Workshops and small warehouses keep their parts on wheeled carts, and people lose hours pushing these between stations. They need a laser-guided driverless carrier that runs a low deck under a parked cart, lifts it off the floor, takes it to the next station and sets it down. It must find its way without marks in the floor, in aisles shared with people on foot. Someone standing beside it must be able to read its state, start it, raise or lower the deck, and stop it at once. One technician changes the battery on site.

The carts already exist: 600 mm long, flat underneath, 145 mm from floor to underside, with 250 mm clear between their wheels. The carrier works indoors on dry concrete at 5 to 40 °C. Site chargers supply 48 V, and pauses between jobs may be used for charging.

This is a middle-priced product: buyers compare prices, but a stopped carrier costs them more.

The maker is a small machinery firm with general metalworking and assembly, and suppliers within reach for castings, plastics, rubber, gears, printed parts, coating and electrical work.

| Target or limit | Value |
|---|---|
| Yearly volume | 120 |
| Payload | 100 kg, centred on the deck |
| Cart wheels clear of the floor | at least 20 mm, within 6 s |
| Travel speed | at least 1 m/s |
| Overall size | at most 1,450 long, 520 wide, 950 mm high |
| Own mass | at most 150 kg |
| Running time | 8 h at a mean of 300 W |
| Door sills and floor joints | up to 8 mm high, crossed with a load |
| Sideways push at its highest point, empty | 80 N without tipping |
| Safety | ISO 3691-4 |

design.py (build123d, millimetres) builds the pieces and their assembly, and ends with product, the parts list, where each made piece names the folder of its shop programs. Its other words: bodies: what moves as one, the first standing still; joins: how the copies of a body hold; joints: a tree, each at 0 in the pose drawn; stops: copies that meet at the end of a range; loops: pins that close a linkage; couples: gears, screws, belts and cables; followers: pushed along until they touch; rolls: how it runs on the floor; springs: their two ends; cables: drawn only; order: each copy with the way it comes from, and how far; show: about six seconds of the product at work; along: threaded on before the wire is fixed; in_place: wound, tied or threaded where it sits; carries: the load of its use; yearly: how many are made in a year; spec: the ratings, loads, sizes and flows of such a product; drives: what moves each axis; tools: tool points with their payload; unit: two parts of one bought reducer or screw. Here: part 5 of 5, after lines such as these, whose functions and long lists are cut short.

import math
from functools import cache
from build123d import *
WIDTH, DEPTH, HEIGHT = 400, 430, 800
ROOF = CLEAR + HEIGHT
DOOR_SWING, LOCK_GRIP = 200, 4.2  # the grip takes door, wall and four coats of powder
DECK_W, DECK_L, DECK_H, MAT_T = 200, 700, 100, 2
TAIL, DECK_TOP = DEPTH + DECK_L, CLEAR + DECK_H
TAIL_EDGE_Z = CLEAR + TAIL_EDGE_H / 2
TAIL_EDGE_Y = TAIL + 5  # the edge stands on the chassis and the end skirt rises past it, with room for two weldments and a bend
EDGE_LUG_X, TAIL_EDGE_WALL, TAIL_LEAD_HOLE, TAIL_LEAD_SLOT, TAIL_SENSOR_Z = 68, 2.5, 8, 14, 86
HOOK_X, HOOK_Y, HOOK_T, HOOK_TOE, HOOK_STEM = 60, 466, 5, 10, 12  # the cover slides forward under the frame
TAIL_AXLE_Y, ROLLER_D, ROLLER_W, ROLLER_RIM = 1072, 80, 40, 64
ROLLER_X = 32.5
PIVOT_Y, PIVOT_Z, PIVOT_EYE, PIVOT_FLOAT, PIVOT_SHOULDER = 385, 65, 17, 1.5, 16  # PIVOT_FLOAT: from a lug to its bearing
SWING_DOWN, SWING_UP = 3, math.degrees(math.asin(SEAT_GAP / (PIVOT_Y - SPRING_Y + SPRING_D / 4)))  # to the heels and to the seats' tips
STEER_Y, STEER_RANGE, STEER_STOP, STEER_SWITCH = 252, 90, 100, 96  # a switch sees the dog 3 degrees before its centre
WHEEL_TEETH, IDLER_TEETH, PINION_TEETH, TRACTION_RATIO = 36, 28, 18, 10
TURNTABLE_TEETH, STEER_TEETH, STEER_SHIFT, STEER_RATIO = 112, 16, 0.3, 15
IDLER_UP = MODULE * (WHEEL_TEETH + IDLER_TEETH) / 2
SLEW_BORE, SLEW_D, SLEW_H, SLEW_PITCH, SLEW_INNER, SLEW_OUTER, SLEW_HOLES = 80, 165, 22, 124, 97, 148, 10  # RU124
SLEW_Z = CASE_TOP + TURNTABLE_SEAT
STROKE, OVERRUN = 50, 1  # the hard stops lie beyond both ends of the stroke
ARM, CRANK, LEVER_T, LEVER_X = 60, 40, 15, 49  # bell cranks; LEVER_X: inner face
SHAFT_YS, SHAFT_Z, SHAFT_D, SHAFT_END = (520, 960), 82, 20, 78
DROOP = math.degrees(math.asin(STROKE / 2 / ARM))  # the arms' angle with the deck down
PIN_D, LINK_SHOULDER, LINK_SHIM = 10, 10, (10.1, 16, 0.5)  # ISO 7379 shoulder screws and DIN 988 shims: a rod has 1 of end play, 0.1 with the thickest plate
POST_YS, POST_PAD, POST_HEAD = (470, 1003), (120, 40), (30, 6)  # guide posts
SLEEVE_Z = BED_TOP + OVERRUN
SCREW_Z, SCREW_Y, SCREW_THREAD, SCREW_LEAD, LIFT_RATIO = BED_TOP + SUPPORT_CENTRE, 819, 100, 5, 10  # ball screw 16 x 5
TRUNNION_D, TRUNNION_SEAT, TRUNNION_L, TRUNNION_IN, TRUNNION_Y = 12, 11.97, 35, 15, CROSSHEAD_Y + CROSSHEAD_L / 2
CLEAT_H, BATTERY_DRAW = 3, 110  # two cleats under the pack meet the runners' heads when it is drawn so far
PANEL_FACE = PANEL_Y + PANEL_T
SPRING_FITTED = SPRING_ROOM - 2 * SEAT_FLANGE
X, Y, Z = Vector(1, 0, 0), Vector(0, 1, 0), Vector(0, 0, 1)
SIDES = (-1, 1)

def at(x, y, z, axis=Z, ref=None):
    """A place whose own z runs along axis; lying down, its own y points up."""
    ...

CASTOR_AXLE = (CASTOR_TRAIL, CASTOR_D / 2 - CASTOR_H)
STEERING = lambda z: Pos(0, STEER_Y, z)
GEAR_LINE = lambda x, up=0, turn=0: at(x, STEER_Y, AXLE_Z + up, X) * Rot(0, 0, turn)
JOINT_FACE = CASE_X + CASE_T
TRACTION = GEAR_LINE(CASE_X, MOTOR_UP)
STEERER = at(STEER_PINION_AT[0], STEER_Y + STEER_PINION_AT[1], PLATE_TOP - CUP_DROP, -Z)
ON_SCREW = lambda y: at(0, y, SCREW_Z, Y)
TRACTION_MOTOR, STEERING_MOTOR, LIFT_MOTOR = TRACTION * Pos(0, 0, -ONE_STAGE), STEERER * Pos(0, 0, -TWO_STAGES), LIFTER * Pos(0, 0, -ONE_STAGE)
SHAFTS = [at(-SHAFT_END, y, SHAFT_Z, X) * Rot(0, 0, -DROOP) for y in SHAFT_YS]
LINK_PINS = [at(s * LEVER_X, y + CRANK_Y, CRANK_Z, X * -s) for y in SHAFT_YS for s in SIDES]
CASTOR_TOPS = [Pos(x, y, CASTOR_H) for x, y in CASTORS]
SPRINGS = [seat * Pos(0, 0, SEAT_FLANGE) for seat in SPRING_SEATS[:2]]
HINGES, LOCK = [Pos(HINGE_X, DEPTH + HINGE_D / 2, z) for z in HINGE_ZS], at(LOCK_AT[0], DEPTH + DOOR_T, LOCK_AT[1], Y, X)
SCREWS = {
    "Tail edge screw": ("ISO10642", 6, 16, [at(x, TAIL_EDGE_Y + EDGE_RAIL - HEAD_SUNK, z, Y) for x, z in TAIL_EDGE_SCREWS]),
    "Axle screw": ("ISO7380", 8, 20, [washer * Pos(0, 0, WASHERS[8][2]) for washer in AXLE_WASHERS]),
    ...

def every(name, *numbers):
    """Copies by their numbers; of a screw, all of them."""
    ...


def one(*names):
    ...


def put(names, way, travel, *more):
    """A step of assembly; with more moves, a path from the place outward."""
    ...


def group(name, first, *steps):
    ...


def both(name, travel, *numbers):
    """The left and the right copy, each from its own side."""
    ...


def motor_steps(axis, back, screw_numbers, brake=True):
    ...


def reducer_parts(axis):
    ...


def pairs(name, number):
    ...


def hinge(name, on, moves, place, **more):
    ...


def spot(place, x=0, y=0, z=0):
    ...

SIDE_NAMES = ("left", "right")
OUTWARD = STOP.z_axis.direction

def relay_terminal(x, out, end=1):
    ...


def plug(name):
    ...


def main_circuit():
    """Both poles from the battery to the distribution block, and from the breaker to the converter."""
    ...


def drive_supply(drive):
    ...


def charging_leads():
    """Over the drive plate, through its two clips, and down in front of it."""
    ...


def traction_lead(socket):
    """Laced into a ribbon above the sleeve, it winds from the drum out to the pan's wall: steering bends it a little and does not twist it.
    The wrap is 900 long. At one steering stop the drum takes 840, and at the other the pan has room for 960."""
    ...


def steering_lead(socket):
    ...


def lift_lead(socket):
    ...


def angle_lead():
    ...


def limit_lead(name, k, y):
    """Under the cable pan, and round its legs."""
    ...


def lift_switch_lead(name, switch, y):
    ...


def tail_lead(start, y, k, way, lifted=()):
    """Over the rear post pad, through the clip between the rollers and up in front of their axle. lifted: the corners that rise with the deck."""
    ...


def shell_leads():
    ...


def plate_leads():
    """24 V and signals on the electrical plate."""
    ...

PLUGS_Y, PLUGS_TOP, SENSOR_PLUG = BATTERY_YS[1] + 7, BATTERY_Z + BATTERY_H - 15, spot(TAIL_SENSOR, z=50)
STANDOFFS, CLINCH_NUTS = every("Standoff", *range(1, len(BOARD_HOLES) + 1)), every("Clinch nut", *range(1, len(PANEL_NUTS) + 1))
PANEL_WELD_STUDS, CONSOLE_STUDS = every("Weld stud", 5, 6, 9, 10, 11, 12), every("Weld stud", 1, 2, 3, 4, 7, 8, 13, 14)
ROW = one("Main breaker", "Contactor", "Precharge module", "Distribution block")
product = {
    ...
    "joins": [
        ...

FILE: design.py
        *[[a, b, "press"] for k in (1, 2) for a, b in (
            (f"Roller tyre-{k}", f"Roller hub-{k}"), (f"Pivot bearing outer-{k}", f"Castor arm-{k}"), (f"Trunnion pin-{k}", "Crosshead-1"), (f"Stop pin-{k}", "Drive plate-1"),
            (f"Idler bearing inner-{k}", "Idler-1"), (f"Dowel-{k + 4}", "Bridge-1"), (f"Dowel-{k + 6}", "Front sill-1"), (f"Thrust dowel-{k}", "Lift bed-1"))],
        *[[a, b, "press"] for k in (1, 2, 3, 4) for a, b in (
            (f"Roller bearing outer-{k}", f"Roller hub-{(k + 1) // 2}"), (f"Rod bush-{k}", f"Tie rod-{2 - k % 2}"), (f"Lever bush-{k}", f"Bush block-{k}"), (f"Dowel-{k}", "Gear case-1"))],
        *[[nut, "Electrical plate-1", "press"] for nut in STANDOFFS + CLINCH_NUTS], *[[nut, "Battery tray-1", "press"] for nut in every("Tray nut", 1, 2, 3, 4, 5, 6) + one("Traction clip nut")],
        ["Floating bearing-1", "Ball screw-1", "press"],  # a push fit with the support unit's own circlip behind it
        *[[f"Rivet nut-{k}", f"Rear post-{(k + 1) // 2}", "crimp"] for k in (1, 2, 3, 4)],
        ["Cable tie-1", "Cross bar-1", "tie"],
        ["Jaw coupling-1", "Ball screw-1", "clamp"],
        *[[device, "Mounting rail-1", "snap"] for device in ROW + every("End clamp", 1, 2)], *[[device, "Short rail-1", "snap"] for device in one("Safety relay") + every("End clamp", 3, 4)],
        ["Deck mat-1", "Deck cover-1", "glue"], *[[cushion, "Battery tray-1", "glue"] for cushion in every("Battery cushion", 1, 2)],
        *[[buffer, "Fixed support-1", "glue"] for buffer in every("Lift buffer", 1, 2)],
    ],
    "joints": [
        hinge("steer", "frame", "steered unit", STEERING(SLEW_Z + SLEW_H / 2), range=[-STEER_RANGE, STEER_RANGE]),
        hinge("traction", "steered unit", "drive wheel", GEAR_LINE(0)),
        {"name": "lift", "type": "slide", "on": "frame", "moves": "deck", "at": [0, POST_YS[0], SLEEVE_Z], "axis": [0, 0, 1], "range": [-OVERRUN, STROKE + OVERRUN]},
        hinge("idler", "steered unit", "idler", GEAR_LINE(JOINT_FACE, IDLER_UP)),
        hinge("traction pinion", "steered unit", "traction pinion", TRACTION),
        hinge("traction rotor", "steered unit", "traction rotor", TRACTION_MOTOR),
        hinge("steering pinion", "frame", "steering pinion", STEERER),
        hinge("steering rotor", "frame", "steering rotor", STEERING_MOTOR),
        hinge("front levers", "frame", "front levers", at(0, SHAFT_YS[0], SHAFT_Z, X), range=[0, 2 * DROOP]),
        hinge("rear levers", "frame", "rear levers", at(0, SHAFT_YS[1], SHAFT_Z, X)),
        hinge("tie rods", "front levers", "tie rods", LINK_PINS[0]),
        {"name": "crosshead", "type": "slide", "on": "frame", "moves": "crosshead", "at": [0, TRUNNION_Y, SCREW_Z], "axis": [0, 1, 0]},
        hinge("lift screw", "frame", "lift screw", ON_SCREW(SCREW_Y)),
        hinge("lift rotor", "frame", "lift rotor", LIFT_MOTOR),
        *[hinge(f"{side} roller", "frame", f"{side} roller", at(s * (ROLLER_X + ROLLER_W / 2), TAIL_AXLE_Y, ROLLER_D / 2, X)) for side, s in zip(SIDE_NAMES, SIDES)],
        hinge("castor swing", "frame", "castor frame", at(0, PIVOT_Y, PIVOT_Z, -X), range=[-SWING_DOWN, SWING_UP]),  # below 0 in a dip, or when a sill lifts the drive wheel
        *[joint for side, top in zip(SIDE_NAMES, CASTOR_TOPS) for joint in (
            hinge(f"{side} castor swivel", "castor frame", f"{side} castor fork", top),
            hinge(f"{side} castor wheel", f"{side} castor fork", f"{side} castor wheel", top * at(0, *CASTOR_AXLE, X)))],
        hinge("door", "frame", "door", HINGES[0], range=[0, DOOR_SWING], after={"lock": 90}, holds_by="hand"),
        hinge("lock", "door", "lock cam", LOCK, range=[0, 90], holds_by=["Lock plug-1", "Lock barrel-1"]),  # by its wafers, once the key is out
    ],
    "stops": [{"joint": "lift", "at": -OVERRUN, "between": ["Guide sleeve-1", "Post pad-1"]}, {"joint": "lift", "at": STROKE + OVERRUN, "between": ["Guide sleeve-1", "Guide post-1"]},
              {"joint": "castor swing", "at": -SWING_DOWN, "between": ["Castor arm-1", "Floor plate-1"]}, {"joint": "castor swing", "at": SWING_UP, "between": ["Spring seat-1", "Spring seat-3"]}],
    "followers": [{"joint": "lift", "between": ["Lift shoe-2", "Cam follower roller-2"], "toward": -1}],
    "loops": [
        {"between": ["tie rods", "rear levers"], "at": list(spot(LINK_PINS[2], z=LINK_SHOULDER / 2)), "axis": [1, 0, 0]},
        {"between": ["tie rods", "crosshead"], "type": "slot", "at": [LEVER_X - LINK_SHOULDER / 2, TRUNNION_Y, SCREW_Z], "axis": [1, 0, 0], "along": [0, 0, 1]},
    ],
    "couples": [
        {"follows": "idler", "drive": "traction", "ratio": -WHEEL_TEETH / IDLER_TEETH, "between": ["Idler-1", "Wheel gear-1"]},
        {"follows": "traction pinion", "drive": "idler", "ratio": -IDLER_TEETH / PINION_TEETH, "between": ["Traction pinion-1", "Idler-1"]},
        {"follows": "traction rotor", "drive": "traction pinion", "ratio": TRACTION_RATIO, "between": one("Traction reducer input", "Traction reducer output"), "unit": True},
        {"follows": "steering pinion", "drive": "steer", "ratio": TURNTABLE_TEETH / STEER_TEETH, "between": ["Steering pinion-1", "Turntable-1"]},
        {"follows": "steering rotor", "drive": "steering pinion", "ratio": STEER_RATIO, "between": one("Steering reducer input", "Steering reducer output"), "unit": True},
        {"follows": "lift screw", "drive": "crosshead", "ratio": -360 / SCREW_LEAD, "between": ["Ball screw-1", "Ball nut-1"], "unit": True},
        {"follows": "lift rotor", "drive": "lift screw", "ratio": LIFT_RATIO, "between": one("Lift reducer input", "Lift reducer output"), "unit": True},
    ],
    # Two springs of 216 N and the frame's weight press the castors down with 590 N, and they follow the floor 12 down and 11.5 up at 19 N/mm. The empty drive wheel keeps 500 N, and 330
    #   with the castors on a sill of 8. Their common frame is an anti-roll bar: on the low side one castor takes all, so the empty carrier stays upright to 108 N m,
    #   and to 89 with the drive wheel on that sill. A stop by the brake at full lock heels it 0.6 degrees at most; the skids touch at 3.9.
    "springs": [{"copy": f"Castor spring-{k}", "from": ["castor frame", list(foot.position)], "to": ["frame", list(spot(foot, z=SPRING_FITTED))]} for k, foot in enumerate(SPRINGS, 1)],
    "rolls": {"along": [0, -1, 0], "driven_by": "traction",
              "wheels": [["traction", "Drive tyre-1"], *[[f"{side} {joint}", f"{piece}-{k}"] for k, side in enumerate(SIDE_NAMES, 1) for joint, piece in (("roller", "Roller tyre"), ("castor wheel", "Castor wheel"))]]},
    # The peaks of steering and lift are the current limits set in their drives. The lift's holds over the whole stroke: 1,800 N at the deck are 2.7 kN on the screw,
    #   within the BK12 block's 3.25 kN. A cart that snags or weighs over 150 kg asks more than the rated 1,600 N; after 0.5 s of that the lift stops, and will only lower.
    # The deck only rests on its followers. A cart stands on its own wheels again half way down, and from there the skirts come down with the deck's own 130 N.
    "drives": [
        {"joint": "traction", "by": one("Traction motor", "Traction rotor"), "rated": 23, "peak": 69, "speed": 900, "brake": True},  # 1.27 N m x 20 x 0.91
        {"joint": "steer", "by": one("Steering motor", "Steering rotor"), "rated": 55, "peak": 110, "speed": 90, "brake": False},  # 0.64 N m x 105 x 0.85
        {"joint": "front levers", "by": one("Lift motor", "Lift rotor"), "rated": 1600 * ARM / 1000, "peak": 1800 * ARM / 1000, "speed": 10, "brake": True},  # 0.26 and 0.30 N m x 10, lead 5 and levers 40 : 60, after friction
    ],
    "tools": [{"on": "Deck mat-1", "at": [0, DEPTH + DECK_L / 2, DECK_TOP], "payload_kg": 100}],
    "carries": [{"on": ["Deck mat-1"], "newtons": 1000}],
    # 48 V, insulated from the chassis, in single cores, red out and black back: the battery (60 A fuse, 10 mm2) to the 32 A breaker; on in 6 mm2 through the contactor, the precharge module
    #   and the fused distribution block; to the traction drive (11 A, 20 A fuse, 2.5 mm2) and the other two (6 A, 10 A fuses, 1.5 mm2), which take three times that for a second.
    #   The charging block feeds the battery's own port (25 A, 6 mm2), which is dead until it sees a charger.
    # 24 V, 5 A: the converter, to the safety relay, whose terminals pass it on to the board, the brakes and the drives' logic, and to the shell. The computer's PoE port feeds the screen.
    # 5 V and 3.3 V, 0.3 A: regulators on the controller board.
    # Drive 1: traction motor, brake and encoder. Drive 2: steering motor, its encoder and the absolute angle reader. Drive 3: lift motor, brake and encoder. The board's CAN bus runs through
    #   all three and ends at the battery, which reports charge, current and temperature.
    # Board inputs: steering limits, lift down and up, tail sensor, green buttons, the key's mode, the safety relay's state. Board outputs: the buttons' lamps and the buzzer.
    # The safety relay switches the contactor and has a control lead to each drive: two STO channels, quick stop, logic supply and brake supply out; ready contact and encoder back.
    #   Each brake coil lies in series with a contact of the relay and with its own drive's brake output, which is on only while the motor holds the load.
    #   A drive that is not yet enabled, trips, or loses its fuse or the bus so drops its brake, and its ready contact stops the other axes.
    #   Speed: the traction encoder's safety track has its own lead to the relay, which checks sine against cosine and both against the drive's count. Any mismatch is a stop.
    #   Stop button (two channels) or either edge: STO, brakes and contactor drop at once, whatever the motors feed back; the grey button resets it.
    #   Scanner field: the motor brakes, then STO and the brake hold traction and steering. It is never muted: at rest and to 0.6 m/s it reaches 0.5 m round the front edge, so that no one
    #   at the console is unseen, and above that 0.9 m ahead. A field that has tripped stays selected, and the carrier drives on only when that field has been clear for 2 s.
    #   From 1.2 m/s it stops in 0.66 m, from 0.6 m/s in 0.21 m (0.15 s to react, then 1.5 m/s2). Bends are driven at 0.5 m/s2 at most, and beyond 30 degrees of steer at 0.3 m/s.
    #   Backward the relay holds it to 0.05 m/s, and the buzzer sounds: 4 mm for the tail edge to switch, 7.5 to react and 0.8 to brake are 12.3 of the edge's 13.5. The tail sensor only finds the cart.
    # Key switch, in the left wall: off (the converter's remote input), automatic and manual. One contact of it tells the relay, and another, shut in automatic, the board and so the computer.
    #   In manual the computer leaves its route and jogs at 0.05 m/s from the screen while the grey button is held, also with the field tripped or away from a pressed edge.
    # Brake switch: keyed, and sprung back to 0. It is an input of the relay, which bridges the traction brake's output only in manual, from standstill and while the key is held, with the drives
    #   in STO; the stop button, an edge or 0.3 m/s applies the brake again. With a dead battery, 24 V comes in at the rescue socket.
    #   The lift brake has no hand release: a cart comes down only under its motor, and a dead carrier is pushed to the charger with its cart up.
    # All leads on the shell meet in the loom junction, and one trunk of 50 x 0.25 mm2 joins them to the chassis. It takes 48 of its plug's 55 poles, with nothing shared: supply 4, rescue feed 4,
    #   green buttons 12, buzzer 2, RS-232 3, stop 4, grey button 2, front edge 2, OSSD 2, field selection 4, key switch 7, brake switch 2.
    "cables": [
        *main_circuit(), *[core for drive in range(3) for core in drive_supply(drive)], *charging_leads(), *plate_leads(), *shell_leads(),
        *[traction_lead(socket) for socket in range(4)], steering_lead(0), steering_lead(2), angle_lead(), *[lift_lead(socket) for socket in range(3)],
        limit_lead("left limit", 1, 335), limit_lead("right limit", 0, 342), lift_switch_lead("lift down", 0, 349), lift_switch_lead("lift up", 1, 355),
        tail_lead(plug("tail sensor"), 361, 0, [(22, 1102, 60)], [(22, 1102, TAIL_SENSOR_Z), (22, 1062, TAIL_SENSOR_Z), (0, 1062, TAIL_SENSOR_Z), SENSOR_PLUG]),
        tail_lead(relay_terminal(-12, 70, -1), PANEL_FACE + 70, 1, [(0, 1088, 57), (0, 1104, TAIL_EDGE_Z), (0, TAIL_EDGE_Y, TAIL_EDGE_Z)]),
    ],
    "order": [
        # Weldments, coated before anything else goes on
        {"put": ["Spine-1"]}, put(["Tail plate-1"], Y, 20), *both("Floor plate", 30), *both("Gusset", 130), put(every("Rear post", 1, 2), Z, 30), put(every("Side rail", 1, 2), -Y, 30),
        put(every("Pivot lug", 1, 2), Z, 30), put(every("Front post", 1, 2), -Y, 30), put(["Front sill-1"], -Z, 30), put(["Bridge-1"], Z, 30), put(every("Upright", 1, 2), Z, 30),
        put(every("Skid", 1, 2), -Z, 20), put(every("Frame lug", 3, 4), Y, 20), put(every("Post pad", 1, 2), Z, 100), put(["Cross bar-1"], Z, 30), put(every("Plate stud", 1, 2, 3, 4), Y, 20),
        # Rivet nuts, clips, tail rollers, castors and charging contacts
        put(every("Rivet nut", 1, 2, 3, 4), Y, 20), put(every("Dowel", 7, 8), Z, 20), put(["Tail grommet-1"], Y, 20),
        put(every("Cable clip", 1, 2, 3, 4, 5), Z, 100), put(every("Clip screw", 1, 2, 3, 4, 5), Z, 100),
        *[group(f"roller {k}", [f"Roller hub-{k}"], put([f"Roller tyre-{k}"], X, 50), put(pairs("Roller bearing", 2 * k - 1), X * -s, 20), put(pairs("Roller bearing", 2 * k), X * s, 20)) for k, s in enumerate(SIDES, 1)],
        group("tail wheels", ["Tail axle-1"], put(["@roller 1"], -X, 60), put(["@roller 2"], X, 60), *both("Circlip", 15)),
        put(["@tail wheels"], -Z, 70), put(every("Axle shim", 1, 2), Z, 80), *both("Axle washer", 10), *both("Axle screw", 30),
        group("castor frame", ["Castor beam-1"], put(every("Castor arm", 1, 2), Z, 40), put(pairs("Pivot bearing", 1), X, 20), put(pairs("Pivot bearing", 2), X, 20)),
        put(["@castor frame"], -Y, 400), *both("Pivot pin", 70),
        # Each spring goes in between its seats, squeezed by 130 N while the frame lies on its heels
        *[group(f"spring {k}", [f"Spring seat-{k}"], put([f"Castor spring-{k}"], Z, 80), put([f"Spring seat-{k + 2}"], Z, 80)) for k in (1, 2)],
        put(["@spring 1"], -Y, 110), put(["@spring 2"], -Y, 110), put(every("Seat screw", 1, 2), -Z, 130), put(every("Seat screw", 3, 4), Z, 40),
        *[put([f"Castor {part}-{k}" for part in ("plate", "fork", "wheel")], -Z, 130) for k in (1, 2)], put(every("Castor screw"), -Z, 130),
        put(["Charging block-1"], -Z, 20), put(every("Charger screw"), -Z, 30),
        # Lift
        *[group(f"shaft {k}", [f"Lever shaft-{k}"], put(every("Key", 2 * k - 1, 2 * k), SHAFTS[0].x_axis.direction, 20)) for k in (1, 2)],
        *[group(f"lever {k}", [f"Lever-{k}"], put([f"Cam follower stud-{k}", f"Cam follower roller-{k}"], X * s, 30), put([f"Follower nut-{k}"], X * -s, 15)) for k, s in enumerate(SIDES * 2, 1)],
        *[group(f"side {k}", [f"Tie rod-{k}"], put(every("Rod bush", k, k + 2), X, 15), put(every("Link shim", k, k + 2), X * s, 10), put([f"@lever {k}"], X * s, 20), put([f"@lever {k + 2}"], X * s, 20),
                put(every("Link shim", k + 4, k + 6), X * -s, 10), put(every("Link pin", k, k + 2), X * -s, 30)) for k, s in enumerate(SIDES, 1)],
        group("linkage", ["@side 1"], put(["@shaft 1"], X, 50), put(["@shaft 2"], X, 50), put(["@side 2"], X, 60)),
        put(["@linkage"], Z, 100),
        *[group(f"block {k}", [f"Bush block-{k}"], put([f"Lever bush-{k}"], X * (1 if k % 2 else -1), 20)) for k in (1, 2, 3, 4)],
        *[put([f"@block {k}"], X * (-1 if k % 2 else 1), 40) for k in (1, 2, 3, 4)],
        put(every("Block screw", 1, 2, 3, 7, 8, 9), -X, 20), put(every("Block screw", 4, 5, 6, 10, 11, 12), X, 20),
        put(every("Lift switch", 1, 2), Z, 70), put(every("Switch washer", 1, 2, 3, 4), -X, 10), put(every("Switch screw"), -X, 20),
        group("fixed end", one("Fixed support", "Angular contact bearings"), put(every("Lift buffer", 1, 2), Y, 10)),
        group("screw", ["Crosshead-1"], *both("Trunnion pin", 25), put(["Slide pad-1"], -Z, 10), put(every("Pad screw"), -Z, 20), put(one("Ball screw", "Ball nut"), -Y, 110), put(every("Ball nut screw"), -Y, 90),
              put(["@fixed end"], -Y, 60), put(["Bearing lock nut-1"], -Y, 40), put(one("Floating support", "Floating bearing"), Y, 20)),
        group("lift drive", ["Lift bed-1"], put(every("Thrust dowel", 1, 2), Z, 25), put(["Motor bracket-1"], Z, 20), put(every("Bracket screw"), -Z, 30), put(reducer_parts("Lift"), -Y, 50), put(every("Reducer screw"), Y, 25, Z * 60),
              put(["Jaw coupling-1"], Y, 25, Z * 40), put(["@screw"], Y, 20, Z * 60), put(every("Support screw") + ["Coupling screw-1"], Z, 50), *motor_steps("Lift", -Y, (9, 10, 11, 12))),
        put(["@lift drive"], Z, 100), put(every("Bed screw"), -Z, 20), {"put": ["Cable tie-1"], "in_place": "tied"},
        group("lift frame", ["Lift frame-1"], put(every("Lift shoe", 1, 2, 3, 4) + every("Frame lug", 1, 2), -Z, 20), put(every("Guide sleeve", 1, 2), -Z, 20), put(one("Guide bush", "Slotted bush"), -Z, 30)),
        put(["@lift frame"], Z, 100), put(every("Guide post", 1, 2), Z, 100), put(every("Post screw"), -Z, 30),
        # Steered drive unit
        group("wheel", ["Wheel hub-1"], put(["Drive tyre-1"], -X, 60)),
        group("idler set", ["Idler-1"], put(pairs("Idler bearing", 1), -X, 15), put(pairs("Idler bearing", 2), X, 15)),
        group("pinion set", ["Traction pinion-1"], put(pairs("Pinion bearing", 1), X, 15)),
        group("gear leg", ["Gear case-1"], put(every("Dowel", 1, 2), X, 15), put(every("Dowel", 3, 4), Z, 15), put(["Lip seal-1"], -X, 15), put(pairs("Axle bearing", 1), X, 45), put(["Wheel axle-1"], -X, 70),
              put(["Wheel key-1"], Y, 5, X * 40), put(["Wheel gear-1"], X, 45), put(pairs("Cover bearing", 1), X, 25), put(["Circlip-3"], X, 15),
              put(reducer_parts("Traction"), -X, 45), put(every("Traction reducer screw"), X, 55), put(["@idler set"], X, 45), put(["@pinion set"], X, 55), put(["Pinion washer-1"], X, 20),
              put(["Traction pinion screw-1"], X, 40), put(["Gear cover-1"], X, 30), put(every("Cover screw"), X, 40), put(["@wheel"], -X, 50), put(every("Wheel screw"), -X, 70), *motor_steps("Traction", -X, (1, 2, 3, 4))),
        group("steering gear", ["Reducer cup-1"], put(reducer_parts("Steering"), Z, 65), put(every("Cup screw", 1, 2, 3, 4), -Z, 50), put(["Steering pinion-1"], -Z, 40),
              put(["Pinion washer-2"], -Z, 10), put(["Steering pinion screw-1"], -Z, 30)),
        group("steering drive", ["Drive plate-1"], put(every("Stop pin", 1, 2), -Z, 20), put(every("Tray post", 1, 2, 3, 4), Z, 20), put(every("Tray post screw"), -Z, 30),
              put(["@steering gear"], Z, 70), put(every("Cup screw", 5, 6, 7, 8), Z, 90),
              *motor_steps("Steering", Z, (5, 6, 7, 8), False), put(every("Steering switch", 1, 2), Z, 90), put(every("Switch nut", 1, 2), Z, 80), put(every("Switch nut", 3, 4), -Z, 20),
              put(every("Charging clip", 1, 2), Z, 70), put(every("Clip screw", 6, 7), Z, 70)),
        group("drive unit", ["Turntable-1"], put(["Cable sleeve-1"], Z, 30), put(["Stop pin-3"], Z, 30), put(["@gear leg"], -Z, 20), put(every("Case screw"), Z, 70),
              put(one("Slewing outer ring", "Slewing inner ring"), Z, 70), put(every("Outer ring screw"), Z, 70), put(["Bearing hub-1"], Z, 50), put(["@steering drive"], Z, 90),
              put(every("Inner ring screw"), Z, 200), put(["Steering angle ring-1"], Z, 180), put(["Steering angle reader-1"], Z, 180), put(every("Reader screw"), Z, 180),
              put(["Sleeve insert-1"], Z, 150), put(["Cable drum-1"], Z, 150), put(["Set screw-1"], X, 35, Z * 170), put(["Cable pan-1"], Z, 170), put(every("Pan screw"), Z, 170)),
        put(every("Dowel", 5, 6), Z, 20), put(["@drive unit"], Z, 820), put(every("Drive plate bolt"), Z, 540),
        # Battery and electrics
        group("tray", ["Battery tray-1"], put(every("Tray nut", 1, 2, 3, 4), -Z, 10), put(every("Tray nut", 5, 6), -Y, 10, -Z * 30), put(["Traction clip nut-1"], Z, 40),
              put(["Traction clip-1"], -Z, 30), put(["Clip screw-8"], -Z, 30), put(every("Battery cushion", 1, 2), Y, 10, Z * 30)),
        put(["@tray"], Z, 5, Y * 280), put(every("Battery runner", 1, 2), Z, 460), put(every("Tray screw"), Z, 460), put(["Battery strap-1"], Z, 10, Y * 220), put(every("Strap screw"), Z, 460),
        group("electrics", ["Electrical plate-1"], put(STANDOFFS + CLINCH_NUTS, -Y, 30), put(one("Mounting rail", "Short rail"), Y, 20), put(every("Rail screw"), Y, 20),
              put(every("Servo drive", 1, 2, 3) + one("Converter", "Shell socket"), Y, 20), put(every("Servo drive screw") + every("Module screw"), Y, 110), put(["Controller board-1"], Y, 110),
              put(every("Board screw"), Y, 110), *[put([device], Y, 120) for device in ROW + one("Safety relay")], put(every("End clamp", 1, 2, 3, 4), Y, 120)),
        put(["@electrics"], Y, 160), put(every("Plate nut", 1, 2, 3, 4), Y, 140),
        # The battery goes in, and is changed, from behind, along the way that the door opens: drawn to its stops, lifted over them, and out
        put(["Battery-1"], Y, BATTERY_DRAW - 10, Z * (CLEAT_H + 1), Y * 160), put(["Battery keeper-1"], Y, 40), put(every("Keeper screw"), Y, 40),
        # The shell is fitted out and wired on the bench, and lowered on to its two dowels. Its one plug comes with it and is latched through the door.
        group("door leaf", ["Door-1"], put(every("Hinge cap half", 1, 2), Y, 20), put(one("Lock barrel", "Lock plug"), Y, 30), put(["Lock nut-1"], -Y, 20)),
        group("shell", ["Console-1"], put(CONSOLE_STUDS, -OUTWARD, 20), put(PANEL_WELD_STUDS, Y, 20), *both("Cheek wall", 20), *both("Cheek strip", 60), put(["Shelf-1"], -Z, 20), put(every("Shell foot", 1, 2), -Z, 20),
              put(["Nose band-1"], -Z, 30), put(["Roof-1"], Y, 40), put(["Left wall-1"], -X, 20), put(["Side wall-1"], X, 20), put(every("Hinge pin half", 1, 2), Y, 20),
              put(one("Loom junction") + every("Trunk clip", 1, 2), -OUTWARD, 20, Y * 400), put(every("Box nut", 5, 6) + every("Clip nut", 3, 4), -OUTWARD, 35, Y * 400),
              put(["Screen-1"], -OUTWARD, 20, Y * 300), put(every("Screen nut", 1, 2, 3, 4), -OUTWARD, 20, Y * 300),
              *[put([f"{colour} button body-{k}", f"{colour} button cap-{k}"], OUTWARD, 200) for colour, k in (("Green", 1), ("Green", 2), ("Green", 3), ("Reset", 1))],
              put(["Stop guard-1"], OUTWARD, 200), put(one("Stop button body", "Stop button head"), OUTWARD, 200), put(every("Panel nut", 1, 2, 3, 4, 5), -OUTWARD, 40, Y * 340),
              put(["Stop button contacts-1"], -OUTWARD, 10, Y * 340), put(every("Grommet", 1, 2), -Y, 200),
              put(every("Console clip", 1, 2), Y, 30, -Z * 320), put(every("Clip nut", 1, 2), Y, 30, -Z * 320), put(["Computer-1"], Y, 30, -Z * 400), put(every("Box nut", 1, 2, 3, 4), Y, 50, -Z * 400),
              put(one("Rescue socket", "Brake switch head", "Key switch head", "Buzzer", "Antenna"), -X, 40), put(every("Panel nut", 6, 7, 8, 9, 10), X, 36, Y * 320),
              put(one("Brake switch contacts", "Key switch contacts"), X, 22, Y * 320), put(every("Levelling screw", 1, 2, 3, 4), -Z, 40),
              put(one("Scanner base", "Scanner housing", "Scanner window", "Scanner cap") + every("Scanner lamp", 1, 2), -Y, 160), put(every("Scanner screw"), -Z, 40), put(every("Scanner plug", 1, 2), Y, 50, -Z * 70), put(["Shell plug-1"], Y, 120),
              put(one("Front edge rail", "Front edge"), -Y, 90), *[put([f"Front edge screw-{k}"], p.z_axis.direction, 12, -Z * 30) for k, p in enumerate(SCREWS["Front edge screw"][3], 1)],
              put(["@door leaf"], Z, 20, X * 3, Y * 40), put(["Lock cam-1"], -Y, 30, -Z * 600), put(["Cam screw-1"], -Y, 30, -Z * 600)),
        put(["@shell"], Z, 830), put(every("Shell washer", 1, 2, 3, 4), Y, 10), put(every("Shell screw"), Y, 30),
        # The deck's cover is hooked in and held by two screws at the tail; raised, it comes off over the tail edge
        group("deck top", ["Deck cover-1"], put(every("Cover hook", 1, 2), -Z, 110), put(["Deck mat-1"], Z, 20),
              put(["Tail sensor-1"], Y, 60), put(["Tail sensor nut-1"], -Y, 50, -Z * 90), put(["Tail sensor nut-2"], Y, 15)),
        put(["@deck top"], Y, HOOK_TOE + 1, Z * 120), put(every("Deck screw"), Y, 40),
        put(["Tail edge rail-1"], Y, 20), put(every("Tail edge screw"), Y, 30), put(["Tail edge-1"], Y, 30),
    ],
    "show": [{"move": {"traction": -500}, "seconds": 1.5}, {"move": {"front levers": 2 * DROOP}, "seconds": 1.5}, {"move": {"traction": 500}, "seconds": 2},
             {"move": {"steer": 60}, "seconds": 0.7}, {"move": {"steer": -60}, "seconds": 1}, {"move": {"steer": 0, "front levers": 0}, "seconds": 1.3}],
    "spec": {"grams": 130000, "size": [460, 1313, ROOF], "volts": 48, "watts": 300, "run_hours": 8, "loads": [{"on": "Deck mat-1", "newtons": 1000}]},
}
